We need a pedestal fan for living rooms and bedrooms, for people who don't want a plastic one in view all summer. It should look like the bright metal fans of the fifties. Shops will take 50,000 a year if it leaves us at about €22. It ships as a kit that the buyer puts together with hand tools, and no side of the carton can be over 600 mm. All up it should weigh no more than 8.5 kg.

At its lowest it mustn't stand taller than 1 m. It needs at least 250 mm of height adjustment, and the fan's centre has to reach 850 mm or more. Keep the foot within 450 mm and the head within 500 mm across. The head should tilt at least 8 degrees up and down, and swing by itself through 60 degrees or more, taking 8 to 20 seconds out and back. You start and stop the swing by hand, with no more than 25 N. Somebody will grab the head while it swings, and that mustn't break anything. Three speeds and off, 230 V 50 Hz, 60 W at most, earthed, with a plug for continental sockets. The safety standard's 12 mm test finger must not reach the blades, and the fan has to stay up on a 10 degree slope at full height. On a level floor, a 10 N push at the height of the fan's centre mustn't tip it, and the same push on the edge of the guard mustn't bend it.

We're an ordinary household metalware firm: machining, presses, welding, tube and wire work, plastics moulding and a paint line. Regular suppliers do castings, forgings, extrusions, plating, rubber, springs, glass, motors and electrical parts.

## Design

**A pole that fits the carton and still reaches**

The carton and the height pull against each other. With the fan's centre 102 mm above the tilt joint, a one-piece pole that reaches 850 mm is far longer than 600 mm. Screwed sections would pack, but they give no adjustment. I take two telescoping tubes: the outer 38 x 1.5 mm and 407 mm long, the inner 22 x 1.5 mm and 500 mm long. An 8 mm foot, an 18 mm stop plug and a bush reaching 54 mm down use up part of the outer tube, so the stroke is 407 - 8 - 18 - 54 = 327 mm. Closed, the pole with its fork is about 540 mm long. The fan's centre reaches 978 mm.

At full height the plug and the bush's upper land guide the inner tube about 70 mm apart. Their 0.4 mm of radial play lets the head lean about 3 mm before it is clamped. A 10 N push at the centre bends the inner tube with 10 x 546 = 5,460 N mm. Over a section modulus of 464 mm³ that is 12 MPa, so strength doesn't set the wall.

The height lock is an M6 stud in a nut trapped behind the outer tube's wall, so the thin wall needs no thread for it. With 1 N m at the knob the stud presses with about 1 / (0.2 x 0.006) = 830 N. At a friction of 0.15 on both sides that holds 250 N, against 75 N for the whole fan.

**Keeping it upright**

A cast plate 390 mm across and 5 mm thick would weigh 4.3 kg and need grinding before it could be plated. I use a drawn steel shell, 0.8 mm thick, over a painted grey-iron weight of about 2 kg. Together they save about 1.5 kg, and the iron never shows. An M8 bolt from below pulls the pole's welded collar down, so that it clamps the shell on the iron hub.

The fan weighs about 7.6 kg, or 75 N. I take 20 mm off the base's 195 mm radius for the overhanging head. It then tips at 75 x 175 / 978 = 13 N. Without the iron that falls to about 9.6 N, less than the 10 N push, so the weight earns its place. On the slope, the centre of mass would have to be 175 / tan 10° = 990 mm up to tip it, which is higher than the fan's centre.

**Blades and guard**

A bought capacitor motor, 50 W with three winding taps, drives the blades directly at up to 1,200 rpm. Four aluminium blades, 0.8 mm thick, come from one progressive die. Two creases give them camber and stiffness. A steel spider with bent flaps sets their 18 degree pitch, three rivets hold each blade, and the hub's set screw bears on the shaft's flat.

A guard of radial wires alone would need about 2π x 218 / 14 = 98 wires in each half to keep out a 12 mm finger. Twelve ribs and one spiral leave smaller gaps with far fewer pieces to cut. The spiral's 1.3 mm wire at a pitch of 8.4 mm leaves 7.1 mm open.

The rear ribs carry the whole guard. Buyers will also lift the fan by its rim, and a bent guard can reach the blades. In 2.5 mm wire I estimate 135 MPa for 10 N on the rim, so the fan's 75 N would bring about 1,010 MPa, far past the 355 at which S355 yields. Stress falls with the cube of the diameter: in 4.5 mm wire it is 1,010 x (2.5 / 4.5)³ = 173 MPa, and 346 if a snatch doubles the load. So the rear ribs are 4.5 mm in S355, which adds 0.2 kg, and the front ones 2 mm in mild steel.

**Swinging the head from the same motor**

A second small motor for the swing would be simple, but it is one more bought part to fit into the €22. A worm on the rear of the fan's shaft costs little. For a slow sweep I need about 200:1. One worm wheel with 200 teeth at module 0.8 would be 160 mm across, against a 114 mm housing. Two stages, 40:1 and 55/11, give the same ratio in small plastic gears, and 10 s a sweep at 1,200 rpm.

The crank has a throw of 11.5 mm, and an 81 mm link joins it to a pin on the neck, 20 mm from the swivel axis. The distance from that pin to the crank's centre runs between 69.5 and 92.5 mm, which swings the head 71 degrees.

Between the stages sits a clutch: two 4 mm balls, pushed by a spring into notches in the worm wheel. The spring gives 2.46 N/mm x 3.2 mm = 7.9 N, and the balls slip at about 0.15 N m. That is 0.15 / 0.0044 = 34 N on the pinion's teeth, and about 65 N in the link at mid-stroke. Lifting the spindle 5 mm by its knob takes the balls out of the notches and stops the swing.

**Tilt joint and housing**

The head turns on a 10 mm steel pin in a die-cast zinc neck. The neck ends below in a 6 mm tongue, clamped between the cheeks of an aluminium fork. I estimate that 1 N m at the knob holds 1.6 N m, against 1.4 N m from the head at its lower stop. Sloped shoulders on the tongue meet the fork's floor at 10 degrees each way.

The housing is two drawn steel cups that lap by 12 mm. The neck's round bowl fills their window with a 2 mm gap, and being round it keeps that gap at every angle of swing.

The switch, cord grip and neutral joint sit in a flame-retardant nylon box on the gear case. The cover carries no electric part, so the wiring is done in the open with short leads. The motor's frame is earthed, and the housing and rear guard are screwed to it metal to metal.

**Making 50,000**

At this volume press tools, moulds and casting dies pay. Base shell, housing cups and badge are drawn, trimmed and chromed, which asks for generous radii and no undercuts. Flat plates, link, spider and blades are stamped. Guard wire is formed, resistance-welded and plated as a basket. Tubes are sawn and drilled. Gears, box, bush and knobs are moulded, with draft and cored walls; the worm wheel's teeth are then hobbed. Fork, neck and gear case are die-cast, then machined only where something slides, clamps, locates or screws. Motor, capacitor, switch, plug with cord, terminals and fasteners are bought.

**Order of assembly**

In the factory the swivel pin is pressed into the motor. Gear case, wheel, clutch and lid follow, then the switch box, wired with the cover already threaded on its cord, the crank gear, and the neck with its link. Front plate, shaft clip, cover and knobs close the head. The pole is built with plug, bush, nut, knob and fork. The buyer bolts base and weight to the pole, clamps the head in the fork, screws on the rear guard, pushes the impeller against its clip and tightens it, then clips on the front guard.

**Check against the brief**

- Lowest height: met, 872 mm with the head level and about 883 mm tilted back.
- Adjustment and centre height: met, 327 mm and 978 mm.
- Foot and head: met, 393 mm over the rubber edge and about 443 mm over the guard's clips.
- Carton: the longest piece is about 540 mm; the packing is still to be laid out.
- Hand tools: met, 13 and 5.5 mm spanners, a cross-head screwdriver and a 2.5 mm hex key do it all.
- Mass: met, about 7.6 kg.
- Tilt and swing: met, 10 degrees each way and 71 degrees. A sweep takes 10 s at 1,200 rpm and reaches 20 s only at 600. The slowest speed isn't fixed yet, so the motor's maker has to confirm at least 600 rpm there.
- Hand force: to be tested. I estimate 14 to 18 N to push and only about 2 N to pull, so the knob may be lifted by accident. The worm wheel needs a lip that holds the balls down, sized so that push and pull both stay under 25 N.
- Grabbed head: missed at two points. The clutch protects the gears over most of the sweep, but at the crank's dead centres it cannot slip. The link's pin on the neck must sit on a ring that slips there instead, at less than the 65 x 0.02 = 1.3 N m that the balls pass on at mid-stroke; its torque has to be worked out and tried at both points. Two stops just past the sweep must keep the head from winding up its cord, and push a slipped ring back to the middle.
- Supply, speeds and power: met, 230 V, three speeds and off, 50 W, earthed, CEE 7/7 plug.
- Test finger: no guard opening reaches 10 mm at rest, but that isn't enough to call it met. At the outer turns the 1.3 mm wire runs free for about 110 mm between ribs; how far the finger spreads it has to be worked out and tried.
- Slope and push: met by calculation, 13 N to tip; to be confirmed on a sample.
- Push on the guard's edge: to be tested, 23 MPa estimated against 355.
- €22: not costed; material, bought parts, plating and labour must be priced before release. The shared motor, the hidden rough casting and the kit assembly serve it.

Two more weak spots remain. Snatching the whole fan up by its rim takes the rear ribs to an estimated 346 MPa, close to their yield of 355. So it must be carried by the pole, and a sample has still to be tried by snatching it up by its rim. If the ribs bend, they must go to 5 mm, which brings the estimate down to 252 MPa. The pole has no buffer spring, so the head must be held while the height knob is loose. Let go at full height, it would dent the stop plug. A sprung pad in the guide bush must drag on the inner tube with more than the tube and head weigh, so that they can't drop on a hand; this has to be tried with a worn pad. The drag can lift the base, so the buyer must hold the outer tube down while raising the head.

**A head that drops, a link that can't slip**

The model that follows still has the pole without a drag pad, the worm wheel without a lip, the fixed link pin, and no stops on the swing. These changes, the trials of the guard's rim and with the test finger, and the pricing hold up the fan's release.

design.py (build123d, millimetres) builds the pieces and their assembly, and ends with product, the parts list, where each made piece names the folder of its shop programs. Its other words: bodies: what moves as one, the first standing still; joins: how the copies of a body hold; joints: a tree, each at 0 in the pose drawn; stops: copies that meet at the end of a range; loops: pins that close a linkage; couples: gears, screws, belts and cables; followers: pushed along until they touch; springs: their two ends; cables: drawn only; order: each copy with the way it comes from, and how far; show: about six seconds of the product at work; yearly: how many are made in a year; spec: the ratings, loads, sizes and flows of such a product. Part 1 of 2:

FILE: design.py
"""Chrome pedestal fan, 40 cm class: telescopic pole, tilting and swinging head, spiral-wire guard."""
from math import acos, atan, atan2, cos, degrees, dist, pi, radians, sin, sqrt, tan

from build123d import *


CUT = Mode.SUBTRACT
UP = (Align.CENTER, Align.CENTER, Align.MIN)
DRAFT = 1.5
PITCH = {3: 0.5, 4: 0.7, 5: 0.8, 6: 1.0, 8: 1.25}

# Base. Profiles are (radius, height) or (radius, height, corner radius).
BASE_R, BASE_H, BASE_T, SOLE, SHELL_HOLE = 195, 67, 0.8, 1.5, 38.5
BASE_PROFILE = [(0, BASE_H), (50, BASE_H, 12), (66, 48.5, 4), (110, 39.5, 400), (149, 27.5, 2.5), (151.5, 25, 2.5),
                (175, 17.5, 150), (BASE_R, 7, 2.5), (BASE_R, SOLE)]
WEIGHT_R, WEIGHT_T, WEIGHT_FLOOR, WEIGHT_Z, WEIGHT_HOLE = 90, 6.5, 11.5, 9, 9
COLLAR_D, COLLAR_H, COLLAR_BORE, COLLAR_ROUND = 44, 4.5, 38.2, 2

# Pole
OUTER_D, INNER_D, TUBE_WALL = 38, 22, 1.5
OUTER_Z, OUTER_TOP, INNER_L = 22, 429, 500
OUTER_BORE, OUTER_L = OUTER_D - 2 * TUBE_WALL, OUTER_TOP - OUTER_Z
FOOT_D, FOOT_T, PLUG_GUIDE, GATE_FLAT = OUTER_BORE - 0.3, 8, OUTER_BORE / 2 - 0.25, 0.8
BUSH_L, BUSH_BORE, PLUG_H, PLUG_FLOOR, PLUG_D, PLUG_SCREW, BUSH_SCREW = 54, 22.3, 18, 2.5, 27, 11, 44
LOCK_DROP, LOCK_WAY, LOCK_STUD, STUD_HOLE, KNOB_UNDER = 29, 125, 25, 6.6, -4
PILOT, PASS, M3_PASS = 2.3, 3.2, 3.4  # holes for ST2.9 tapping screws, and for M3

# Tilt joint, about its pivot
PIVOT_Z, TILT, AXIS_RISE = 813, 10, 102
FORK_R, FORK_FLOOR, FORK_SHOULDER, FORK_FACE, FORK_BOSS = 12, 13, 16, 8.5, 15
SPIGOT_D, SPIGOT_L, SPIGOT_SCREW = INNER_D - 2 * TUBE_WALL - 0.3, 32, 25
TONGUE_T, SLOT_W, TILT_STUD, TILT_HOLE = 6, 6.1, 35, 6.2
SLIT_W, SAW_D, SAW_ASIDE, SAW_DOWN = 1.5, 63, 20, 4
NECK_TOP, NECK_SEAT, NECK_D, NECK_BORE, KEEPER_Z, KEEPER_BOSS, ARM_L, M3_TAP = 56, 49, 18, 24.5, 36, 12.2, 20, 10
BOWL_R, BOWL_UNDER, BOWL_RIM, BOWL_WALL = 25, 42.5, 54.5, 1.6
PIN_D, PIN_IN, PIN_OUT, PIN_COLLAR, PIN_GROOVE, GROOVE_W, PIN_BOSS = 10, 12, 23, 3, 8, 3.3, 15

# Head: x to the right, y backward along the shaft, z up the swivel axis
MOTOR_FRONT, MOTOR_REAR, MOTOR_SIZE, SHAFT_D, SHAFT_FLAT, SHAFT_TIP = -34, 46, 75, 8, 3.4, -101
COVER_R, COVER_T, COVER_REAR, COVER_CORNER = 57, 0.6, 118, 22  # its mouth lies on the swivel axis
COVER_PROFILE = [(0, 0), (COVER_R, 0, COVER_CORNER), (COVER_R, COVER_REAR)]
PLATE_R, PLATE_T, PLATE_LAP, PLATE_CORNER, PLATE_PILOT, PLATE_SCREW = COVER_R - COVER_T - 0.1, 1, 12, 6, 18, 17
PLATE_PROFILE = [(0, PLATE_T), (PLATE_R, PLATE_T, PLATE_CORNER), (PLATE_R, MOTOR_FRONT - PLATE_LAP)]
COVER_SCREWS, COVER_SCREW_Y, CLINCH_HOLE = (90, 210, 330), PLATE_LAP / 2, 4.2
KNOB_HOLE, SPEED_HOLE, CORD_PASS, VENT_W, VENT_FROM, VENT_TO, VENTS = 14, 11, 16.5, 4, 14, 30, 10
WINDOW_R = BOWL_R + 2  # the neck's round bowl fills the window at every angle of the swing

# Oscillator, 40 x 5 = 200 : 1; its places are from the middle of the motor's rear face
MODULE, BACKLASH, SHIFT, WORM_D = 0.8, 0.15, 0.3, 6.4
WHEEL_TEETH, PINION_TEETH, CRANK_TEETH, WHEEL_W, GEAR_W = 40, 11, 55, 6, 8
LEAD_ANGLE = degrees(atan(MODULE / WORM_D))
WHEEL_MODULE = MODULE / cos(radians(LEAD_ANGLE))
WHEEL_R = WHEEL_MODULE * WHEEL_TEETH / 2
SPINDLE_X, SPINDLE_Y = WORM_D / 2 + WHEEL_R + 0.1, 23
GEAR_SPAN, GEAR_WAY = MODULE * (PINION_TEETH + CRANK_TEETH) / 2 - 0.1, 155  # the play of the two seats opens the span again
CRANK_X, CRANK_Y = SPINDLE_X + GEAR_SPAN * cos(radians(GEAR_WAY)), SPINDLE_Y + GEAR_SPAN * sin(radians(GEAR_WAY))
CASE_LEFT, CASE_RIGHT, CASE_L, CASE_TOP, CASE_FLOOR, CASE_WALL, CASE_FLANGE, CASE_PILOT = -12, 42, 45, 17, -9, 2.5, 4, 14
CASE_SCREWS, LID_SCREWS, LID_T = [(-24, 9), (8, -28)], [(37.5, 4.5), (37.5, 40.5), (-7.5, 40.5)], 2
JOURNAL_D, JOURNAL_PLAY, BARREL_D, STEM_D, STEM_TOP, WHEEL_SEAT, CUP_FLOOR, LIFT = 11.4, 0.25, 13, 7, 32, -5, 2, 5
BALL_D, BALL_R, BALL_Z, CROSS_HOLE, CUP_TOP, CUP_MOUTH = 4, 5.2, 6.5, 4.2, 9.3, 16.2
SPRING_D, SPRING_WIRE, SPRING_COILS, SPRING_FREE, SPRING_FITTED = 3.8, 0.5, 7, 10.8, 7.6
PINION_TOP, CRANK_TOP, POST_D, POST_L, POST_TAP, CRANK_BOSS, CRANK_PILOT = -24, -24.5, 9, 14, 9, 10.2, 10
THROW, LINK_L, LINK_W, LINK_T, LINK_HOLE = 11.5, 81, 12, 1.5, 7.2
PIVOT_D, PIVOT_L = 7, 1.8  # the link's two pins, on the neck and the crank gear
LINK_Z = NECK_TOP - AXIS_RISE
CRANK_DEEP = CRANK_TOP - LINK_Z - PIVOT_L
CAPACITOR_SCREW, EARTH_SCREW, PULL_Z, PULL_STEM = (-6, 31.5), (-22, -18), 24, 40

# Switch box, placed like the oscillator
BOX_LEFT, BOX_FRONT, BOX_REAR, BOX_UNDER, BOX_WALL, BOX_DRAFT, BOX_FLANGE, BOX_LAP = -43, 6, 68.5, -22.4, 1.8, 1, 2.5, 9
BOX_SEAT, BOX_FLOOR = CASE_TOP + LID_T, BOX_UNDER + BOX_WALL
SWITCH_Y, SWITCH_Z, SWITCH_HOLE, SWITCH_LUG, LUG_HOLE, SWITCH_BACK = 42, -11, 7.2, 7.5, 2.8, -15
SWITCH_TERMINALS = [(0, 7), (-5, -7), (0, -7), (5, -7)]  # live in; speeds 1 to 3 out
CORD_HOLE, CORD_FLATS = 12.7, 11.4  # the double-D hole of a 5P-4 strain-relief bush
NOTCH_X, NOTCH_Z, SPLICE_AT, SPLICE_D, SPLICE_L = -32, -13, (16, 57), 6, 21
SPEED_FROM, SPEED_GRIP, SPEED_STEM, SPEED_H = 3.5, 7, 12, 11

# Guard: two baskets; heights are from the plane between their rims
RIM_R, RIM_T, RIM_W, RIM_ROUND = 221, 3, 6, 1.2
RIBS, RIB_D, REAR_RIB_D, DEPTH = 12, 2, 4.5, 48  # the rear ribs bear the whole fan when it is lifted by its rim
RIB_PROFILE = [(26, DEPTH), (64, DEPTH, 200), (199, 41, 40), (212, RIM_W / 2, 2.5), (RIM_R - RIM_T, RIM_W / 2)]
REAR_RIB_PROFILE = [(26, DEPTH), (60, DEPTH, 20), (203, 28, 25), (212, RIM_W / 2, 5.5), (RIM_R - RIM_T, RIM_W / 2)]
WIRE_D, WIRE_PITCH, WIRE_SHORT, FRONT_TURNS, REAR_TURNS = 1.3, 8.4, 10.5, 22, 19
BADGE_R, BADGE_T, BADGE_H, CENTRE_T, REAR_PLATE_T, REAR_PLATE_HOLE, GUARD_SCREW = 38.5, 0.5, 7, 1, 1.2, 46, 29
BADGE_PROFILE = [(0, BADGE_H), (33.5, BADGE_H, 3), (BADGE_R, 2.5, 2), (BADGE_R, 0)]
AIR_HOLE_D, AIR_HOLE_R, CENTRE_R, CENTRE_HOLE, TABS, TAB_W, TAB_L = 8, 44, 37.8, 10, 4, 8, 4
RIM_Y = MOTOR_FRONT - PLATE_T - REAR_PLATE_T - REAR_RIB_D / 2 - DEPTH
CLIPS, CLIP_W, CLIP_T, CLIP_BACK, CLIP_CORNER, CLIP_FREE = (0, 43, -43, 103, -103, 167), 20, 0.25, 10, 2.4, 6
CLIP_LEG = [(-105, 1.2), 1.7, (45, 1.2), 2.6]  # flats, and bends as (angle, inside radius)
LOCK_CLIP, LOCK_W, LOCK_T, LOCK_BACK, LOCK_LEG, LOCK_SCREW, LOCK_HOLE, LOCK_CORNER = -167, 9, 1, 2 * RIM_W - 2, [(-90, 1), 7.5], 4.7, 3.4, 2

# Impeller: it turns clockwise, seen from the front
BLADES, BLADE_WAY, BLADE_PITCH, BLADE_T, BLADE_SEAT = 4, 49, 18, 0.8, 9
BLADE_OUTLINE = [(36, -21, 4), (125, -36, 300), (175, -35, 36), (195, 0, 52), (190, 33, 13), (36, 24, 4)]
BLADE_BENDS = [(-14, 7, 20), (17, 14, 6)]  # leading and trailing crease: place, angle, inside radius
RIVETS, RIVET_HOLE = [(44, -2.5), (44, 9), (64, 3)], 3.1
SPIDER_Y, SPIDER_R, SPIDER_T = -80, 33, 1.5
ARM_EDGE, ARM_NECK, FLAP_ROOT, FLAP_FROM, FLAP_TO, FLAP_W, ARM_CORNER, FLAP_CORNER = -25, -12, -9, 37, 72, 24, 6, 4
HUB_D, HUB_L, HUB_NECK, HUB_HEAD, HUB_SCREW, HUB_WAY, HUB_BORE, HUB_MOUTH = 20, 20, 14, 1, 12, 45, 8.02, 8.6


def polar(radius, angle):
    return radius * cos(radians(angle)), radius * sin(radians(angle))


def path(points, close=False):
    """A line through the corners; a third number rounds that corner."""
    radii = [p[2] if len(p) > 2 else 0 for p in (points if close else points[1:-1])]
    with BuildLine() as line:
        FilletPolyline(*[p[:2] for p in points], radius=radii, close=close)
    return line.wire()


def profile(points, plane=Plane.XZ):
    return plane * Face(path(points, close=True))


def wall(line, thickness, side, plane=Plane.XZ):
    """The section of a sheet that has one face on the line."""
    return plane * Face(line.offset_2d(thickness, side=side))


def peg(d, start, end, at=(0, 0), draft=DRAFT):
    """A round boss or core along z, d across at start and drafted toward end."""
    plane = Plane((*at, start), z_dir=(0, 0, end - start))
    return Solid.make_cone(d / 2, d / 2 - abs(end - start) * tan(radians(draft)), abs(end - start), plane)


def drilled(d, depth):
    """A blind hole down from z = 0, with the drill's point."""
    return Solid.revolve(profile([(0, 0), (d / 2, 0), (d / 2, -depth), (0, -depth - 0.3 * d)]), 360, Axis.Z)


def tapped(d, depth):
    return drilled(d - PITCH[d], depth + 3 * PITCH[d]) + Solid.make_cylinder(d / 2, depth, Plane.XY.offset(-depth))


def side(angle, radius, z):
    """A place on a round wall, its z pointing outward."""
    return Rot(0, 0, angle) * Pos(radius, 0, z) * Rot(0, 90, 0)


def teeth(module, count, shift=0.0):
    """The outline of an involute gear, 20 degrees, with a tooth on +x."""
    pitch = module * count / 2
    base, tip, root = pitch * cos(radians(20)), pitch + module * (1 + shift), pitch - module * (1.25 - shift)
    half = (module * (pi / 2 + 2 * shift * tan(radians(20))) - BACKLASH) / (2 * pitch) + tan(radians(20)) - radians(20)
    low = max(base, root)
    flank = [(r, degrees(half - tan(acos(base / r)) + acos(base / r))) for r in (low, (low + tip) / 2, tip)]
    step, foot = 360 / count, flank[0][1]
    with BuildLine() as rim:
        for turn in (k * step for k in range(count)):
            for way in (-1, 1):
                ThreePointArc([polar(r, turn + way * a) for r, a in flank])
                if root < low:
                    Line(polar(root, turn + way * foot), polar(low, turn + way * foot))
            Line(polar(tip, turn - flank[2][1]), polar(tip, turn + flank[2][1]))
            Line(polar(root, turn + foot), polar(root, turn + step - foot))
    return Face(rim.wire())


# ---------------------------------------------------------------- base and pole

def make_base_shell():
    with BuildPart() as shell:
        revolve(wall(path(BASE_PROFILE), BASE_T, Side.RIGHT), Axis.Z)
        Hole(SHELL_HOLE / 2)
    return shell.part


def make_edge_ring():
    outer, inner, pinch = BASE_R, BASE_R - BASE_T, 0.12
    with BuildPart() as ring:  # its lips pinch the shell's skirt
        revolve(profile([(inner - 1.7, 0), (outer + 1, 0), (outer + 1.5, SOLE), (outer + 1.1, 5.5), (outer - pinch, 5.5), (outer, SOLE),
                         (inner - 0.3, SOLE), (inner + pinch, 4.2), (inner - 1.3, 4.2), (inner - 2, SOLE)]), Axis.Z)
    return ring.part


def make_weight():
    top = BASE_H - BASE_T - WEIGHT_Z
    with BuildPart() as weight:  # the collar clamps the shell on its hub, and its ribs bear under the flat top
        with BuildSketch(Plane.XY.offset(WEIGHT_T)):
            Rectangle(130, 8)
        rib = extrude(amount=top - WEIGHT_T, taper=DRAFT, mode=Mode.PRIVATE)
        rib &= extrude(profile([(-60, WEIGHT_T), (60, WEIGHT_T), (43.5, top), (-43.5, top)]), 5, both=True, mode=Mode.PRIVATE)
        with PolarLocations(0, 3):
            add(rib)
        body = revolve(profile([(0, 0), (WEIGHT_R, 0), (WEIGHT_R - 0.3, WEIGHT_T, 3), (27.5, WEIGHT_T, 3), (26.3, top), (0, top)]), Axis.Z)
        above = weight.edges().filter_by(GeomType.CIRCLE, reverse=True).filter_by_position(Axis.Z, WEIGHT_T - 0.1, top - 1)
        fillet(above.filter_by(lambda e: body.distance_to(e @ 0.5) < 0.01), 2.5)  # the ribs' roots
        revolve(profile([(0, WEIGHT_FLOOR), (19.7, WEIGHT_FLOOR, 2), (20.6, top), (0, top)]), Axis.Z, mode=CUT)
        Hole(WEIGHT_HOLE / 2)
    return weight.part


def make_collar():
    with BuildPart() as collar:
        revolve(profile([(COLLAR_BORE / 2, 0), (COLLAR_D / 2, 0), (COLLAR_D / 2, COLLAR_H, COLLAR_ROUND), (COLLAR_BORE / 2, COLLAR_H)]), Axis.Z)
    return collar.part


def make_pole_foot():
    with BuildPart() as foot:  # closes the outer tube and takes the base bolt
        Cylinder(FOOT_D / 2, FOOT_T, align=UP)
        Hole(8 / 2)  # M8
    return foot.part


def make_outer_tube():
    with BuildPart() as tube:
        Cylinder(OUTER_D / 2, OUTER_L, align=UP)
        Hole(OUTER_BORE / 2)
        with Locations(side(0, OUTER_D / 2, OUTER_L - LOCK_DROP)):
            Hole(STUD_HOLE / 2, 4)
        with Locations(side(0, OUTER_D / 2, OUTER_L - BUSH_SCREW)):
            Hole(PILOT / 2, 4)
    return tube.part


def make_inner_tube():
    with BuildPart() as tube:
        Cylinder(INNER_D / 2, INNER_L, align=UP)
        Hole(INNER_D / 2 - TUBE_WALL)
        with Locations(side(90, INNER_D / 2, PLUG_SCREW - PLUG_FLOOR)):
            Hole(PILOT / 2, 4)
        with Locations(side(90, INNER_D / 2, INNER_L - SPIGOT_SCREW)):
            Hole(4.5 / 2, 4)
    return tube.part


def bush_bore():
    """A short land guides the inner tube; below it the bore is drafted."""
    return [(BUSH_BORE / 2 + 0.95, -BUSH_L), (BUSH_BORE / 2, -1), (BUSH_BORE / 2, 6.5)]


def make_guide_bush():
    band, sleeve = OUTER_BORE / 2 - 0.15, 14
    with BuildPart() as bush:  # it slips into the outer tube, and a screw holds it
        with BuildSketch(Plane.YZ):
            with Locations((0, -LOCK_DROP)):
                Circle(8.2)
            with Locations((0, -BUSH_SCREW)):
                Circle(3.6)
        extrude(amount=band, taper=DRAFT)  # bosses for the nut and the screw
        Cylinder(band - 0.1, 2 * BUSH_L, mode=Mode.INTERSECT)
        revolve(profile([(0, 6.5), (12.5, 6.5), (13.5, 4.2), (16, 3.8, 4), (OUTER_D / 2, 1.5), (OUTER_D / 2, 0.06), (sleeve, -0.24, 0.8),
                         (sleeve, -4, 0.8), (band, -4.3), (band, -6), (band - 0.4, -6.7),
                         (sleeve, -7, 0.8), (sleeve, 3.4 - BUSH_L, 0.8), (band, 3 - BUSH_L), (band, 0.9 - BUSH_L), (band - 0.6, 0.3 - BUSH_L),
                         (bush_bore()[0][0], -BUSH_L), (0, -BUSH_L)]), Axis.Z)
        revolve(profile([(0, -BUSH_L), *bush_bore(), (0, 6.5)]), Axis.Z, mode=CUT)
        with BuildSketch(side(0, band, -LOCK_DROP)):
            RegularPolygon(5.3, 6, major_radius=False)  # ISO 4032 M6
        extrude(amount=-band, taper=0.7, mode=CUT)
        with Locations(side(0, band, -BUSH_SCREW)):
            Hole(PILOT / 2, band)
    return bush.part


def make_stop_plug():
    with BuildPart() as plug:  # guides the inner tube's foot, and stops it at both ends
        revolve(profile([(6, 0), (PLUG_GUIDE, 0), (PLUG_GUIDE, PLUG_FLOOR), (PLUG_D / 2 + 0.1, PLUG_FLOOR, 0.6), (PLUG_D / 2 - 0.1, PLUG_H),
                         (INNER_D / 2 + 0.2, PLUG_H), (INNER_D / 2 + 0.03, PLUG_FLOOR), (6, PLUG_FLOOR)]), Axis.Z)
        with Locations((PLUG_GUIDE - GATE_FLAT, 0, 0)):
            Box(2, 12, 2 * PLUG_FLOOR, align=(Align.MIN, Align.CENTER, Align.CENTER), mode=CUT)  # keeps the gate's mark off the tube
        with Locations(side(90, PLUG_D / 2, PLUG_SCREW)):
            Hole(PASS / 2, 4)
    return plug.part


def make_height_knob():
    with BuildPart() as knob:  # moulded over the head of an M6 bolt
        revolve(profile([(0, KNOB_UNDER), (15.5, KNOB_UNDER), (15.2, 6, 2.5), (0, 6.8)]), Axis.Z)
        revolve(profile([(7.3, KNOB_UNDER), (12.6, KNOB_UNDER), (12.3, 3.5, 1), (7.7, 3.5, 1)]), Axis.Z, mode=CUT)
        with PolarLocations(17, 18):
            add(peg(4.6, 7, KNOB_UNDER, draft=1), mode=CUT)
        add(make_bolt(6, LOCK_STUD), mode=CUT)
    return knob.part


# ---------------------------------------------------------------- tilt joint and swivel

def spigot_core():
    return peg(11, -FORK_SHOULDER - SPIGOT_L, -FORK_SHOULDER, draft=2)


def fork_body():
    foot = -FORK_SHOULDER - SPIGOT_L
    with BuildPart() as fork:
        revolve(profile([(0, FORK_R), (FORK_R, FORK_R, FORK_R - 0.5), (FORK_R, 0.6 - FORK_SHOULDER), (INNER_D / 2, -FORK_SHOULDER),
                         (SPIGOT_D / 2, -FORK_SHOULDER), (SPIGOT_D / 2, foot + 1.5), (SPIGOT_D / 2 - 1, foot), (0, foot)]), Axis.Z)
        for s in (1, -1):  # flats on the cheeks
            extrude(profile([(s * FORK_FACE, 15), (s * FORK_FACE, -12, 2), (s * 15, -16), (s * 15, 15)]), FORK_R, both=True, mode=CUT)
        with Locations(side(180, 0, 0)):
            add(peg(14, 0, FORK_BOSS))
    return fork.part


def make_fork():
    with BuildPart() as fork:
        add(fork_body())
        with Locations((0, 0, -FORK_FLOOR)):
            Box(SLOT_W, 3 * FORK_R, 3 * FORK_R, align=UP, mode=CUT)
        with Locations([Pos(0, y, -SAW_DOWN) * side(0, 0, 0) for y in (SAW_ASIDE, -SAW_ASIDE)]):
            Cylinder(SAW_D / 2, SLIT_W, mode=CUT)  # a slit lets the cheeks close on the tongue
        with Locations(side(0, FORK_FACE, 0)):
            Hole(6 / 2, FORK_FACE + FORK_BOSS)  # M6 in the far cheek
            Hole(TILT_HOLE / 2, FORK_FACE)
        add(spigot_core(), mode=CUT)
        with Locations(side(90, SPIGOT_D / 2, -FORK_SHOULDER - SPIGOT_SCREW)):
            Hole(4 / 2)  # M4 in both walls
    return fork.part


def make_tilt_knob():
    with BuildPart() as knob:  # moulded over the head of an M6 bolt
        with BuildSketch(Plane.XY.offset(KNOB_UNDER)):
            Circle(8.2)
            with PolarLocations(0, 3):
                SlotOverall(25, 5.2)
        extrude(amount=10.5, taper=1)
        fillet(knob.faces().sort_by(Axis.Z)[-1].edges(), 1.2)
        add(peg(13, KNOB_UNDER, -10.4))
        add(make_bolt(6, TILT_STUD), mode=CUT)
    return knob.part


def arm_boss(foot):
    return peg(PIVOT_D + 2, NECK_TOP, foot, (-ARM_L, 0), draft=-DRAFT)


def neck_cores():
    """The swivel bore as cast, and the hollow of the bowl."""
    inner, outer, floor = NECK_D / 2, BOWL_R - BOWL_WALL, BOWL_UNDER + BOWL_WALL
    hollow = Solid.revolve(profile([(0, BOWL_RIM), (0, NECK_SEAT), (inner, NECK_SEAT), (inner + 0.3, floor + 0.3, 1),
                                    (outer - 0.3, floor + 1.5, 1), (outer, BOWL_RIM)]), 360, Axis.Z)
    return [peg(PIN_D - 0.6, NECK_SEAT, NECK_SEAT - NECK_BORE - 2.5, draft=1), hollow - arm_boss(BOWL_UNDER)]

def neck_body():
    apex, half = -FORK_FLOOR / cos(radians(TILT)), FORK_R - 0.5
    heel = apex + half * tan(radians(TILT))  # two shoulders meet the fork's floor at the ends of the tilt
    with BuildPart() as neck:
        extrude(profile([(-7.5, 24), (-half, 6, 10), (-half, heel, 1), (0, apex, 40), (half, heel, 1), (half, 6, 10), (7.5, 24)], Plane.YZ),
                TONGUE_T / 2, both=True, taper=DRAFT)
        for way in (0, 180):
            with Locations(side(way, TONGUE_T / 2, 0)):
                add(peg(17, 0, -0.6, draft=30), mode=CUT)  # the cheeks grip on the rim only
        with Locations(side(0, 0, 0)):
            Hole(TILT_HOLE / 2)
        revolve(profile([(0, 18), (NECK_D / 2, 21, 4), (NECK_D / 2, BOWL_UNDER, 1), (BOWL_R, BOWL_UNDER + 1.5, 2.5), (BOWL_R, BOWL_RIM),
                         (0, BOWL_RIM)]), Axis.Z)
        add([arm_boss(BOWL_RIM), peg(PIVOT_D, NECK_TOP, NECK_TOP + PIVOT_L, (-ARM_L, 0), draft=1)])  # the link's fixed pin
        with Locations(side(90, 0, KEEPER_Z)):
            Cylinder(4.5, KEEPER_BOSS, align=UP)
        add(neck_cores(), mode=CUT)
    return neck.part


def make_neck():
    with BuildPart() as neck:
        add(neck_body())
        with Locations(side(90, KEEPER_BOSS, KEEPER_Z)):
            Hole(4 / 2, KEEPER_BOSS - 1)  # M4
        with Locations((-ARM_L, 0, NECK_TOP + PIVOT_L)):
            add(tapped(3, M3_TAP), mode=CUT)
        with Locations((0, 0, NECK_SEAT)):
            add(drilled(PIN_D, NECK_BORE), mode=CUT)
    return neck.part


def pin_profile():
    run, press, top = PIN_D / 2 - 0.04, PIN_D / 2 + 0.02, PIN_COLLAR + PIN_IN
    return [(0, -PIN_OUT), (run - 0.6, -PIN_OUT), (run, 1 - PIN_OUT), (run, 0), (7, 0), (7, PIN_COLLAR), (press, PIN_COLLAR),
            (press, top - 1), (press - 0.5, top), (0, top)]


def make_swivel_pin():
    with BuildPart() as pin:  # knurled into the motor's boss, greased in the neck; the keeper screw's tip runs in its groove
        revolve(profile(pin_profile()), Axis.Z)
        with BuildSketch(Plane.XZ):
            with Locations((PIN_GROOVE / 2, KEEPER_Z - NECK_SEAT)):
                Rectangle(2, GROOVE_W, align=(Align.MIN, Align.CENTER))
        revolve(axis=Axis.Z, mode=CUT)
    return pin.part


# ---------------------------------------------------------------- motor housing

def plate_holes():
    """The guard's screws and the cooling holes, alike in the front plate and the rear guard's plate."""
    return [(4.5, polar(GUARD_SCREW, 45 + 90 * k)) for k in range(4)] + [(AIR_HOLE_D, polar(AIR_HOLE_R, 15 + 360 / RIBS * k)) for k in range(RIBS)]


def front_plate_holes():
    return [(PLATE_PILOT, (0, 0)), (4.5, (PLATE_SCREW, 0)), (4.5, (-PLATE_SCREW, 0)), *plate_holes()]


def make_front_plate():
    with BuildPart() as plate:  # the front of the housing; the cover laps over its skirt
        revolve(wall(path(PLATE_PROFILE), PLATE_T, Side.RIGHT), Axis.Z)
        for d, at in front_plate_holes():
            with Locations(at):
                Hole(d / 2)
        with Locations([side(way, PLATE_R, MOTOR_FRONT - COVER_SCREW_Y) for way in COVER_SCREWS]):
            Hole(CLINCH_HOLE / 2, 3)
        with BuildSketch(Plane.XZ):
            with Locations((0, MOTOR_FRONT - PLATE_LAP)):
                SlotCenterToCenter(2 * PLATE_LAP, 2 * WINDOW_R, rotation=90)
        extrude(amount=COVER_R, mode=CUT)
    return plate.part


def make_motor_cover():
    with BuildPart() as cover:
        revolve(wall(path(COVER_PROFILE), COVER_T, Side.LEFT), Axis.Z)
        Hole(CORD_PASS / 2)
        with Locations([side(way, COVER_R, COVER_REAR - COVER_SCREW_Y) for way in COVER_SCREWS]):
            Hole(M3_PASS / 2, 3)
        with Locations(Pos(SPINDLE_X, COVER_R, COVER_REAR - MOTOR_REAR - SPINDLE_Y) * Rot(-90, 0, 0)):
            Hole(KNOB_HOLE / 2, 12)
        with Locations(Pos(0, SWITCH_Z) * side(180, COVER_R, COVER_REAR - MOTOR_REAR - SWITCH_Y)):
            Hole(SPEED_HOLE / 2, 12)
        with BuildSketch(Plane.XZ):
            with Locations((0, COVER_REAR)):
                Circle(WINDOW_R)
        extrude(amount=COVER_R + 1, mode=CUT)
        with BuildSketch():
            with PolarLocations((VENT_FROM + VENT_TO) / 2, VENTS):
                SlotCenterToCenter(VENT_TO - VENT_FROM, VENT_W)
        extrude(amount=2, mode=CUT)
    return cover.part


def make_speed_knob():
    top = SPEED_STEM + SPEED_H
    with BuildPart() as knob:  # its stem passes through the cover and is pushed on the switch's shaft
        revolve(profile([(0, 0), (4.4, 0), (4.7, top - 2, 0.5), (6.2, top - 2, 0.5), (6.4, SPEED_STEM), (8, SPEED_STEM), (7.6, top, 1.5), (0, top)]), Axis.Z)
        with BuildSketch():
            add(switch_flat(0.02))
        extrude(amount=SPEED_GRIP, taper=0.55, mode=CUT)
        add(peg(4, SPEED_GRIP, top - 2, (-0.7, 0), draft=0.6), mode=CUT)
        with BuildSketch(Plane.XY.offset(top)):
            with Locations((3, 0)):
                SlotOverall(6, 1.4)
        extrude(amount=0.6)  # pointer
    return knob.part


def box_outline(inset=0.0, lap=0.0):
    """An L round the gear case's left and rear; lap widens it over the lid."""
    left, front, rear, right = BOX_LEFT + inset, BOX_FRONT + inset, BOX_REAR - inset, CASE_RIGHT - inset
    x, y, r = CASE_LEFT - 0.5 - inset + lap, CASE_L + 0.5 + inset - lap, 3.5 - inset
    return profile([(left, front, r), (x, front, r), (x, y, 3 + inset), (right, y, r), (right, rear, 8 - inset), (left, rear, 8 - inset)], Plane.XY)


def box_room():
    """The inside of the switch box, and the notch for the motor's leads."""
    top = BOX_SEAT + BOX_FLANGE
    with BuildPart() as room:
        with BuildSketch(Plane.XY.offset(top)):
            add(box_outline(BOX_WALL))
        extrude(amount=BOX_FLOOR - top, taper=BOX_DRAFT)
        fillet(room.edges().group_by(Axis.Z)[0], 0.5)
        with BuildSketch(Plane.XY.offset(top)):
            with Locations((NOTCH_X, BOX_FRONT + 1)):
                Rectangle(14, 12)
        extrude(amount=NOTCH_Z - top, taper=4)
    return room.part


def on_box(angle, reach, across, z):
    """A place on a drafted outer wall of the switch box, its z pointing outward."""
    return Rot(0, 0, angle) * Pos(reach - (BOX_SEAT - z) * tan(radians(BOX_DRAFT)), across, z) * Rot(0, 90 + BOX_DRAFT, 0)


def cord_hole(play=0.0):
    return Face(Wire.make_circle(CORD_HOLE / 2 + play)) & Face.make_rect(CORD_FLATS + 2 * play, 2 * CORD_HOLE)


def make_switch_box():
    with BuildPart() as box:
        with BuildSketch(Plane.XY.offset(BOX_SEAT)):
            add(box_outline())
        extrude(amount=BOX_UNDER - BOX_SEAT, taper=BOX_DRAFT)
        fillet(box.edges().group_by(Axis.Z)[0], 1.5)
        with BuildSketch(Plane.XY.offset(BOX_SEAT)):
            add(box_outline(lap=BOX_LAP))
        extrude(amount=BOX_FLANGE)
        add(box_room(), mode=CUT)
        with Locations(LID_SCREWS[1:]):
            Hole(M3_PASS / 2)
        with Locations(side(180, -BOX_LEFT, SWITCH_Z) * Pos(0, -SWITCH_Y)):
            Hole(SWITCH_HOLE / 2, 4)
            with Locations((0, SWITCH_LUG)):
                Hole(LUG_HOLE / 2, 4)  # keys the switch
        with BuildSketch(side(90, BOX_REAR, 0)):
            add(cord_hole(0.05))
        extrude(amount=-4, mode=CUT)
        add(peg(SPLICE_D + 3.2, BOX_FLOOR, BOX_FLOOR + 7, SPLICE_AT))  # a socket for the neutral's connector
        with Locations((*SPLICE_AT, BOX_FLOOR)):
            Cylinder(SPLICE_D / 2 - 0.04, 7, align=UP, mode=CUT)
    return box.part


# ---------------------------------------------------------------- oscillator

def journal(play=0.0, at=(0, 0)):
    """The spindle's journal; its bores in wheel and case have the same draft."""
    return peg(JOURNAL_D + play, CUP_FLOOR, PINION_TOP, at, draft=0.55)


def case_outline(inset, front):
    left, right, back = CASE_LEFT + inset, CASE_RIGHT - inset, CASE_L - inset
    return profile([(left, front, 1.5), (right, front, 1.5), (right, back, 5 - inset), (left, back, 5 - inset)], Plane.XY)


def case_body():
    spindle, crank, under, end = (SPINDLE_X, SPINDLE_Y), (CRANK_X, CRANK_Y), CASE_FLOOR - CASE_WALL, CRANK_TOP - POST_L - 0.2
    with BuildPart() as case:
        extrude(profile([(-31, CASE_TOP), (-30, 3, 4), (2, -35, 4), (14, -35, 4), (32, under + 1.5), (32, CASE_TOP)]), 2 * CASE_FLANGE, dir=(0, 1, 0))
        split(bisect_by=Plane((0, CASE_FLANGE, 0), z_dir=(0, -1, tan(radians(1)))))
        with BuildSketch(Plane.XY.offset(CASE_TOP)):
            add(case_outline(0, -3))
        tub = extrude(amount=under - CASE_TOP, taper=1, mode=Mode.PRIVATE)
        add(tub.fillet(1.2, tub.edges().group_by(Axis.Z)[0]))
        split(bisect_by=Plane.XZ, keep=Keep.BOTTOM)  # the face that seats on the motor
        with BuildSketch(Plane.XY.offset(CASE_TOP)):
            add(case_outline(CASE_WALL, CASE_WALL))
        extrude(amount=CASE_FLOOR - CASE_TOP, taper=1, mode=CUT)
        fillet(case.edges().filter_by_position(Axis.Z, CASE_FLOOR - 0.01, CASE_FLOOR + 0.01), 0.8)
        add([peg(7.2, CASE_FLOOR, CASE_TOP, at, draft=1) for at in LID_SCREWS])
        add([peg(16.5, CASE_FLOOR, WHEEL_SEAT, spindle), peg(17, under, PINION_TOP + 2, spindle), peg(POST_D + 4, under, CRANK_TOP + 0.2, crank)])
        add(peg(POST_D, CRANK_TOP + 0.2, end, crank, draft=0.5))
        add([peg(7, CASE_FLOOR, CRANK_TOP + 1, crank, draft=3), peg(3, end, end + POST_TAP + 2, crank, draft=1)], mode=CUT)
        add([peg(2.2, CASE_TOP, CASE_TOP - 6, at) for at in LID_SCREWS], mode=CUT)
    return case.part


def make_gear_case():
    with BuildPart() as case:  # screwed to the motor's rear face, round the worm, and packed with grease
        add(case_body())
        add(journal(JOURNAL_PLAY, (SPINDLE_X, SPINDLE_Y)), mode=CUT)
        with Locations(Pos(CRANK_X, CRANK_Y, CRANK_TOP - POST_L - 0.2) * Rot(180, 0, 0)):
            add(tapped(4, POST_TAP), mode=CUT)
        with Locations([(*at, CASE_TOP) for at in LID_SCREWS]):
            add(tapped(3, M3_TAP), mode=CUT)
        with Locations(Rot(90, 0, 0)):
            Hole(CASE_PILOT / 2, 5)
        with Locations([Pos(x, CASE_FLANGE, z) * Rot(-90, 0, 0) for x, z in CASE_SCREWS]):
            CounterSinkHole(4.5 / 2, 9 / 2, CASE_FLANGE, 90)
    return case.part


def make_case_lid():
    with BuildPart() as lid:
        with BuildSketch():
            add(case_outline(0.5, 0.5))
        extrude(amount=LID_T, taper=DRAFT)
        add(peg(STEM_D + 4.5, LID_T, LID_T + 2, (SPINDLE_X, SPINDLE_Y)))
        mouth = CUP_TOP + 0.4 - CASE_TOP  # a sleeve keeps the wheel down, and brakes the lifted balls
        add(peg(CUP_MOUTH + 4.2, 0, mouth, (SPINDLE_X, SPINDLE_Y), draft=1))
        add(peg(CUP_MOUTH + 0.2, mouth, 0, (SPINDLE_X, SPINDLE_Y), draft=1), mode=CUT)
        add(peg(STEM_D + 0.7, LID_T + 2, 0, (SPINDLE_X, SPINDLE_Y)), mode=CUT)
        with Locations(LID_SCREWS):
            Hole(M3_PASS / 2)
    return lid.part


def wheel_body(rim):
    """The worm wheel without its teeth, out to the radius rim."""
    face, bore = WHEEL_W / 2, BARREL_D / 2 + 0.15
    with BuildPart() as body:
        revolve(profile([(0, WHEEL_SEAT), (7.7, WHEEL_SEAT), (8, -0.5, 0.8), (12.5, -0.5, 0.8), (12.8, -face), (rim, -face), (rim, face),
                         (10.1, face, 0.8), (9.9, CUP_TOP), (CUP_MOUTH / 2, CUP_TOP), (bore + 0.06, CUP_TOP - 2),
                         (bore, CUP_FLOOR), (0, CUP_FLOOR)]), Axis.Z)
        add(journal(JOURNAL_PLAY), mode=CUT)
        with PolarLocations(BALL_R - 0.06, 4):  # the balls drive in these notches, and jump them when the head is held
            add(peg(BALL_D + 0.17, CUP_TOP, CUP_FLOOR, draft=0.5), mode=CUT)
    return body.part


def make_worm_wheel():
    twist = degrees(WHEEL_W * tan(radians(LEAD_ANGLE)) / WHEEL_R)
    with BuildPart() as wheel:
        section = Location((0, 0, -WHEEL_W / 2), -twist / 2) * teeth(WHEEL_MODULE, WHEEL_TEETH)
        add(Solid.extrude_linear_with_rotation(section, (0, 0, 0), (0, 0, WHEEL_W), twist))
        Hole(WHEEL_R - 2.5)
        add(wheel_body(WHEEL_R - 2))
    return wheel.part


def make_clutch_spindle():
    foot, top = PINION_TOP - GEAR_W, CASE_TOP - LIFT
    with BuildPart() as spindle:  # pushed down, its balls drive the pinion; pulled up, the head stands still
        with BuildSketch(Plane.XY.offset(CUP_FLOOR)):
            Circle(BARREL_D / 2)
            Rectangle(BARREL_D, STEM_D + 1, mode=Mode.INTERSECT)
        extrude(amount=top - CUP_FLOOR, taper=0.8)
        add([journal(), peg(STEM_D, top, STEM_TOP, draft=0.6)])
        extrude(Location((0, 0, PINION_TOP), MESH) * teeth(MODULE, PINION_TEETH, SHIFT), GEAR_W, dir=(0, 0, -1), taper=0.6)
        add([peg(4.4, foot, CUP_FLOOR - 1, draft=0.6), peg(PILOT + 0.1, STEM_TOP, top + 1, draft=0.5)], mode=CUT)
        with Locations(side(0, 0, BALL_Z)):
            Hole(CROSS_HOLE / 2)
    return spindle.part


def make_clutch_spring():
    with BuildPart() as spring:
        Cylinder(SPRING_D / 2, SPRING_FITTED, align=UP)
        Hole(SPRING_D / 2 - SPRING_WIRE)
    return spring.part


def make_pull_knob():
    seat = STEM_TOP - PULL_Z
    with BuildPart() as knob:
        revolve(profile([(STEM_D / 2 - 0.05, 0), (5.4, 0), (5.9, PULL_STEM), (8.2, PULL_STEM), (8, PULL_STEM + 8, 2), (4.2, PULL_STEM + 8), (3.7, seat + 2), (PASS / 2, seat + 2),
                         (PASS / 2, seat), (STEM_D / 2 - 0.15, seat)]), Axis.Z)
    return knob.part


def make_crank_gear():
    pin, tip, inside = (THROW, 0), -CRANK_DEEP - PIVOT_L, MODULE * CRANK_TEETH / 2 - 3.6
    with BuildPart() as gear:  # turns on the case's post; the link runs greased on its moulded pin
        extrude(teeth(MODULE, CRANK_TEETH, -SHIFT), GEAR_W, dir=(0, 0, -1))
        add(peg(2 * inside, -GEAR_W, -2.5), mode=CUT)
        add([peg(POST_D + 4.2, -2.5, -POST_L, draft=1), peg(CRANK_BOSS, -2.5, -CRANK_DEEP, pin, draft=1), peg(PIVOT_D, -CRANK_DEEP, tip, pin, draft=1)])
        for start, end, width, depth in ((POST_D / 2, THROW, 6, POST_L - 1), (THROW, inside + 1, 5, GEAR_W)):  # ribs to hub and rim
            with BuildSketch(Plane.XY.offset(-2.5)):
                with Locations(((start + end) / 2, 0)):
                    Rectangle(end - start, width)
            extrude(amount=2.5 - depth, taper=1)
        add(peg(POST_D + 0.25, 0, -POST_L, draft=0.5), mode=CUT)
        add([peg(5.4, 0, tip + CRANK_PILOT, pin, draft=1), peg(PILOT + 0.1, tip, tip + CRANK_PILOT, pin, draft=0.5)], mode=CUT)
    return gear.part


def make_link():
    with BuildPart() as link:  # from the neck's pin to the crank pin
        with BuildSketch():
            with Locations((LINK_L / 2, 0)):
                SlotCenterToCenter(LINK_L, LINK_W)
            with Locations((0, 0), (LINK_L, 0)):
                Circle(LINK_HOLE / 2, mode=CUT)
        extrude(amount=LINK_T)
    return link.part


# ---------------------------------------------------------------- guard

def rib_path(points):
    return Plane.XZ * path(points)


def spiral_path(rib_profile, rib_d, turns):
    """Half circles that lie on the outer side of the ribs. The first and last turns close in on their neighbours."""
    rib, shares = rib_path(rib_profile), [0, 0.25, 0.75, *[1] * (2 * turns - 2), 0.75, 0.25]
    points, run = [], rib.length - WIRE_SHORT - turns * WIRE_PITCH
    for k, share in enumerate(shares):
        run += share * WIRE_PITCH / 2
        along = rib % (run / rib.length)
        on_rib = rib @ (run / rib.length) + Vector(-along.Z, 0, along.X) * ((rib_d + WIRE_D) / 2 + 0.01)
        points.append((0, (-1) ** k * on_rib.X, on_rib.Z))
    with BuildLine() as wire:
        for start, end in zip(points, points[1:]):
            TangentArc(start, end, tangent=(-start[1], 0, 0))
    return wire.wire()


def swept(line, d):
    with BuildPart() as wire:
        with BuildSketch(Plane(line @ 0, z_dir=line % 0)):
            Circle(d / 2)
        sweep(path=line)
    return wire.part


def make_rib():
    return swept(rib_path(RIB_PROFILE), RIB_D)


def make_rear_rib():
    return swept(rib_path(REAR_RIB_PROFILE), REAR_RIB_D)


def make_front_spiral():
    return swept(spiral_path(RIB_PROFILE, RIB_D, FRONT_TURNS), WIRE_D)


def make_rear_spiral():
    return swept(spiral_path(REAR_RIB_PROFILE, REAR_RIB_D, REAR_TURNS), WIRE_D)


def make_rim():
    with BuildPart() as rim:  # flat wire, rolled and butt-welded
        with BuildSketch(Plane.XZ):
            with Locations((RIM_R - RIM_T / 2, RIM_W / 2)):
                RectangleRounded(RIM_T, RIM_W, RIM_ROUND)
        revolve(axis=Axis.Z)
    return rim.part


def make_rear_plate():
    with BuildPart() as plate:
        Cylinder(COVER_R, REAR_PLATE_T, align=UP)
        for d, at in [(REAR_PLATE_HOLE, (0, 0)), *plate_holes()]:
            with Locations(at):
                Hole(d / 2)
    return plate.part


def make_centre_plate():
    with BuildPart() as plate:
        Cylinder(CENTRE_R, CENTRE_T, align=UP)
        Hole(CENTRE_HOLE / 2)  # for the welding jig
    return plate.part


def badge_with(tab):
    """The badge, with tabs of this section on its skirt."""
    with BuildPart() as badge:
        revolve(profile(tab), Axis.Z)
        with BuildSketch():
            with PolarLocations(BADGE_R, TABS):
                Rectangle(3 * TAB_L, TAB_W)
        extrude(amount=-2 * TAB_L, mode=Mode.INTERSECT)
        revolve(wall(path(BADGE_PROFILE), BADGE_T, Side.RIGHT), Axis.Z)
    return badge.part


def make_badge():
    tip = BADGE_R - TAB_L  # its skirt stands on the ribs, and its tabs fold behind the centre plate
    return badge_with([(BADGE_R, 0), (BADGE_R, -BADGE_T, 0.4), (tip, -BADGE_T), (tip, 0)])


def channel(back, leg, thickness, width, corner):
    """A clip: a flat back on y = 0, and a leg with round corners bent down from each end."""
    with BuildLine() as inside:
        last = Line((0, 0), (back / 2, 0))
        for move in leg:
            if isinstance(move, tuple):
                last = JernArc(last @ 1, last % 1, move[1] + thickness * (move[0] > 0), move[0])
            else:
                last = Line(last @ 1, last @ 1 + (last % 1) * move)
    with BuildPart() as clip:
        extrude(wall(inside.wire(), thickness, Side.LEFT, Plane.XY), width / 2, both=True)
        fillet(clip.edges().filter_by(lambda e: abs(e.length - thickness) < 0.01).sort_by(Axis.Y)[:2], corner)
        mirror(about=Plane.YZ)
    return clip.part


def make_rim_clip():
    return channel(CLIP_BACK, CLIP_LEG, CLIP_T, CLIP_W, CLIP_CORNER)


def make_lock_clip():
    with BuildPart() as clip:
        add(channel(LOCK_BACK, LOCK_LEG, LOCK_T, LOCK_W, LOCK_CORNER))
        with Locations(Pos(0, -LOCK_SCREW) * side(0, 0, 0)):
            Hole(LOCK_HOLE / 2)
    return clip.part

# ---------------------------------------------------------------- impeller

FLAP = Pos(0, FLAP_ROOT, 0) * Rot(BLADE_PITCH, 0, 0) * Pos(0, BLADE_SEAT, 0)  # where a blade lies behind its flap


def make_blade():
    creases = [(y, 0, radius) for y, _, radius in BLADE_BENDS]
    front, back = [(3 * y, 2 * abs(y) * tan(radians(angle))) for y, angle, _ in BLADE_BENDS]
    with BuildPart() as blade:
        extrude(wall(path([front, *creases, back]), BLADE_T, Side.RIGHT, Plane.YZ), RIM_R, dir=(1, 0, 0))
        extrude(profile(BLADE_OUTLINE, Plane.XY), 10, both=True, mode=Mode.INTERSECT)
        with Locations(RIVETS):
            Hole(RIVET_HOLE / 2)
    return blade.part


def make_spider():
    rise = polar(FLAP_W, BLADE_PITCH)
    with BuildPart() as arm:
        extrude(profile([(0, ARM_EDGE), (FLAP_TO, ARM_EDGE, ARM_CORNER), (FLAP_TO, ARM_NECK), (0, ARM_NECK)], Plane.XY), SPIDER_T, dir=(0, 0, 1))
        bend = path([(ARM_NECK, 0), (FLAP_ROOT, 0, 2 * SPIDER_T), (FLAP_ROOT + rise[0], rise[1])])
        extrude(wall(bend, SPIDER_T, Side.LEFT, Plane.YZ.offset(FLAP_FROM)), FLAP_TO - FLAP_FROM, dir=(1, 0, 0))
        fillet(arm.edges().filter_by(lambda e: abs(e.length - SPIDER_T) < 0.01).sort_by(Axis.Y)[-2:], FLAP_CORNER)
        with Locations([FLAP * Pos(at) for at in RIVETS]):
            Hole(RIVET_HOLE / 2)
    with BuildPart() as spider:
        Cylinder(SPIDER_R, SPIDER_T, align=UP)
        with PolarLocations(0, BLADES):
            add(arm.part)
        Hole(HUB_NECK / 2)
    return spider.part


def make_hub():
    neck = HUB_NECK / 2 + 0.02
    with BuildPart() as hub:  # stands in front of the spider, over which its knurled neck is staked
        revolve(profile([(0, -HUB_L), (HUB_D / 2 - 0.5, -HUB_L), (HUB_D / 2, 0.5 - HUB_L), (HUB_D / 2, 0), (neck, 0), (neck, SPIDER_T),
                         (neck + 1, SPIDER_T), (neck + 1, SPIDER_T + HUB_HEAD), (0, SPIDER_T + HUB_HEAD)]), Axis.Z)
        Hole(HUB_BORE / 2)
        Cylinder(HUB_MOUTH / 2, HUB_L, align=UP, mode=CUT)  # leads the shaft in, and keeps the staking off the bore
        with Locations(side(0, HUB_D / 2, -HUB_SCREW)):
            Hole(5 / 2, HUB_D / 2 - 1)  # M5
    return hub.part


# ---------------------------------------------------------------- bought parts

FORWARD, BACKWARD, FLIP = Rot(90, 0, 0), Rot(-90, 0, 0), Rot(180, 0, 0)


def make_motor():
    boss = NECK_SEAT + PIN_COLLAR - AXIS_RISE
    with BuildPart() as motor:  # four-pole capacitor motor, ordered with these taps and the swivel boss
        with BuildSketch(Plane.XZ):
            RectangleRounded(MOTOR_SIZE, MOTOR_SIZE, 9)
        extrude(amount=-22)
        with Locations(Pos(0, MOTOR_FRONT, 0) * BACKWARD):
            Cylinder(MOTOR_SIZE / 2 - 1.5, MOTOR_REAR - MOTOR_FRONT, align=UP)
        with Locations(Pos(0, MOTOR_FRONT, 0) * FORWARD):
            Cylinder(PLATE_PILOT / 2 - 0.1, 3, align=UP)
        with Locations(Pos(0, MOTOR_REAR, 0) * BACKWARD):
            Cylinder(CASE_PILOT / 2 - 0.03, 2.5, align=UP)
        with Locations((0, 0, boss)):
            Cylinder(PIN_BOSS / 2, PIN_IN + 4, align=UP)
            Cylinder(PIN_D / 2, PIN_IN + 0.5, align=UP, mode=CUT)  # ends outside the stator and its winding
        with Locations(FORWARD):
            Hole(SHAFT_D / 2 + 0.02)
        with Locations([Pos(x, MOTOR_FRONT, z) * FORWARD for x, z in FRONT_TAPS], [Pos(x, MOTOR_REAR, z) * BACKWARD for x, z in REAR_TAPS]):
            Hole(4 / 2, 10)
    return motor.part


def make_motor_shaft():
    lead, root = pi * WHEEL_MODULE, WORM_D / 2 - 1.25 * MODULE
    crest, floor = (180 * (lead / 2 - 2 * h * MODULE * tan(radians(20))) / lead for h in (1, 1.25))
    start = MOTOR_REAR + SPINDLE_Y - 3 * lead
    with BuildSketch() as section:  # the single-start, right-hand worm
        with BuildLine():
            for way in (-1, 1):
                Spline([polar(root + (SHAFT_D / 2 - root) * k / 6, way * (floor + (180 - crest - floor) * k / 6)) for k in range(7)])
            CenterArc((0, 0), root, -floor, 2 * floor)
            CenterArc((0, 0), SHAFT_D / 2, 180 - crest, 2 * crest)
        make_face()
    turn = Solid.extrude_linear_with_rotation(section.face(), (0, 0, 0), (0, 0, lead), 360)
    with BuildPart() as shaft:
        with Locations((0, 0, SHAFT_TIP)):
            Cylinder(SHAFT_D / 2, start - SHAFT_TIP, align=UP)
        chamfer(shaft.edges().sort_by(Axis.Z)[0], 0.5)
        with Locations(Rot(0, 0, -BLADE_WAY - HUB_WAY) * Pos(SHAFT_FLAT, 0, SHAFT_TIP)):
            Box(2, SHAFT_D, 14, align=(Align.MIN, Align.CENTER, Align.MIN), mode=CUT)
        with Locations((0, 0, SPIDER_Y + HUB_HEAD)):
            add(make_washer(7, SHAFT_D + 1, 0.95), mode=CUT)  # DIN 6799 7: the hub is pushed home against this clip
        with Locations([(0, 0, start + k * lead) for k in range(6)]):
            add(turn)
    return shaft.part


def make_capacitor():
    with BuildPart() as capacitor:
        with Locations((-14, -3)):
            Box(14, 24, 37, align=UP)
        Box(14, 10, 2, align=UP)
        Hole(4.5 / 2)
    return capacitor.part


def switch_flat(play=0.0):
    """6 mm shaft, flatted to 4.5."""
    return Face(Wire.make_circle(3 + play)) - Pos(4.5 + play, 0) * Face.make_rect(6, 8)


def make_switch():
    with BuildPart() as switch:
        with Locations((0, 0, SWITCH_BACK + 3)):
            Box(17, 22, -SWITCH_BACK - 3 - BOX_WALL - 0.05, align=UP)
            Cylinder(7 / 2, -SWITCH_BACK, align=UP)
            with Locations((0, SWITCH_LUG)):
                Cylinder(LUG_HOLE / 2 - 0.15, -SWITCH_BACK - 3, align=UP)  # locating lug
        with Locations([(*at, SWITCH_BACK) for at in SWITCH_TERMINALS]):
            Box(3.5, 3.5, 3, align=UP)
        with Locations((0, 0, 3)):
            Hole(3.05, 11)
    return switch.part


def make_switch_shaft():
    with BuildPart() as shaft:
        with Locations((0, 0, -8)):
            Cylinder(3, 8 + SPEED_FROM - 0.2, align=UP)
        extrude(switch_flat(), SPEED_FROM + SPEED_GRIP, dir=(0, 0, 1))
    return shaft.part


def make_cord_bush():
    groove, panel = CORD_HOLE / 2, -BOX_WALL - 0.1
    with BuildPart() as bush:  # its flats keep the cord from twisting, and its tail eases the bend
        revolve(profile([(3.2, 0), (groove, 0), (groove, panel), (groove + 0.6, panel), (groove - 1, -7), (3.2, -7)]), Axis.Z)
        Box(CORD_FLATS, 2 * CORD_HOLE, 20, mode=Mode.INTERSECT)
        revolve(profile([(3.2, 0), (7.5, 0), (7.3, 6), (5.5, 7), (4.2, 20), (3.2, 20)]), Axis.Z)
    return bush.part


def make_connector():
    with BuildPart() as connector:
        revolve(profile([(0, 0), (SPLICE_D / 2, 0, 1), (SPLICE_D / 2, 11), (4.5, 13), (4.5, SPLICE_L), (3.7, SPLICE_L), (3.7, 13), (0, 13)]), Axis.Z)
    return connector.part


def make_shaft_clip():
    with BuildPart() as clip:
        Cylinder(14 / 2, 0.9, align=UP)
        Hole(7 / 2)
        Box(14, 6, 2, align=(Align.MIN, Align.CENTER, Align.CENTER), mode=CUT)
    return clip.part


def make_earth_lug():
    with BuildPart() as lug:
        Cylinder(4, 0.8, align=UP)
        with Locations((0, 8)):
            Box(3.5, 9, 0.8, align=UP)
        with Locations((0, 10)):
            Box(3.5, 6, 3.5, align=UP)
        Hole(4.3 / 2)
    return lug.part


def make_plug():
    with BuildPart() as plug:  # CEE 7/7: 37 across, pins of 4.8 at 19; its earth contacts are left off
        revolve(profile([(0, 0), (18.4, 0), (18.4, 18, 3), (9, 32), (5, 50), (0, 50)]), Axis.Z)
        with Locations((-9.5, 0, -19), (9.5, 0, -19)):
            Cylinder(2.4, 19, align=UP)
    return plug.part


def make_bolt(d, length):
    flats, height = {6: (10, 4), 8: (13, 5.3)}[d]
    with BuildPart() as bolt:
        with BuildSketch():
            RegularPolygon(flats / 2, 6, major_radius=False)
        extrude(amount=height)
        with Locations((0, 0, -length)):
            Cylinder(d / 2, length, align=UP)
    return bolt.part


def make_nut(d, flats, height):
    with BuildPart() as nut:
        with BuildSketch():
            RegularPolygon(flats / 2, 6, major_radius=False)
            Circle(d / 2, mode=CUT)
        extrude(amount=height)
    return nut.part


def make_turned(points):
    with BuildPart() as part:
        revolve(profile(points), Axis.Z)
    return part.part


def make_screw(d, length):
    head, height = {2.9: (5.5, 2.4), 3: (5.6, 2.4), 4: (8, 3.1)}[d]
    return make_turned([(0, -length), (d / 2, -length), (d / 2, 0), (head / 2, 0), (head / 2, height, height / 2), (0, height)])


def make_set_screw(d, length):
    return make_turned([(0, -length), (d / 2 - 0.6, -length), (d / 2, 0.6 - length), (d / 2, 0), (0, 0)])


def make_washer(bore, d, height):
    return make_turned([(bore / 2, 0), (d / 2, 0), (d / 2, height), (bore / 2, height)])


def make_rivet(grip):
    return make_turned([(0, 1.8), (2.6, 1.8, 1.7), (2.6, 0), (1.5, 0), (1.5, -grip), (2.6, -grip), (2.6, -grip - 1.8, 1.7), (0, -grip - 1.8)])


# ---------------------------------------------------------------- places

FRONT_TAPS = [(PLATE_SCREW, 0), (-PLATE_SCREW, 0), *[at for _, at in plate_holes()[:4]]]
REAR_TAPS = [*CASE_SCREWS, CAPACITOR_SCREW, EARTH_SCREW]

# The four-bar at mid-swing: swivel axis, the neck's pin, link, crank
ARM_AT, CRANK_AT = (-ARM_L, 0), (CRANK_X, MOTOR_REAR + CRANK_Y)
REACH, BEARING = dist(ARM_AT, CRANK_AT), degrees(atan2(CRANK_AT[1], CRANK_AT[0] + ARM_L))
LINK_WAY = BEARING - degrees(acos((REACH**2 + LINK_L**2 - THROW**2) / (2 * REACH * LINK_L)))
CRANK_WAY = BEARING + 180 + degrees(acos((REACH**2 + THROW**2 - LINK_L**2) / (2 * REACH * THROW)))
MESH = GEAR_WAY + 180 / PINION_TEETH + (GEAR_WAY + 180 - CRANK_WAY) * CRANK_TEETH / PINION_TEETH
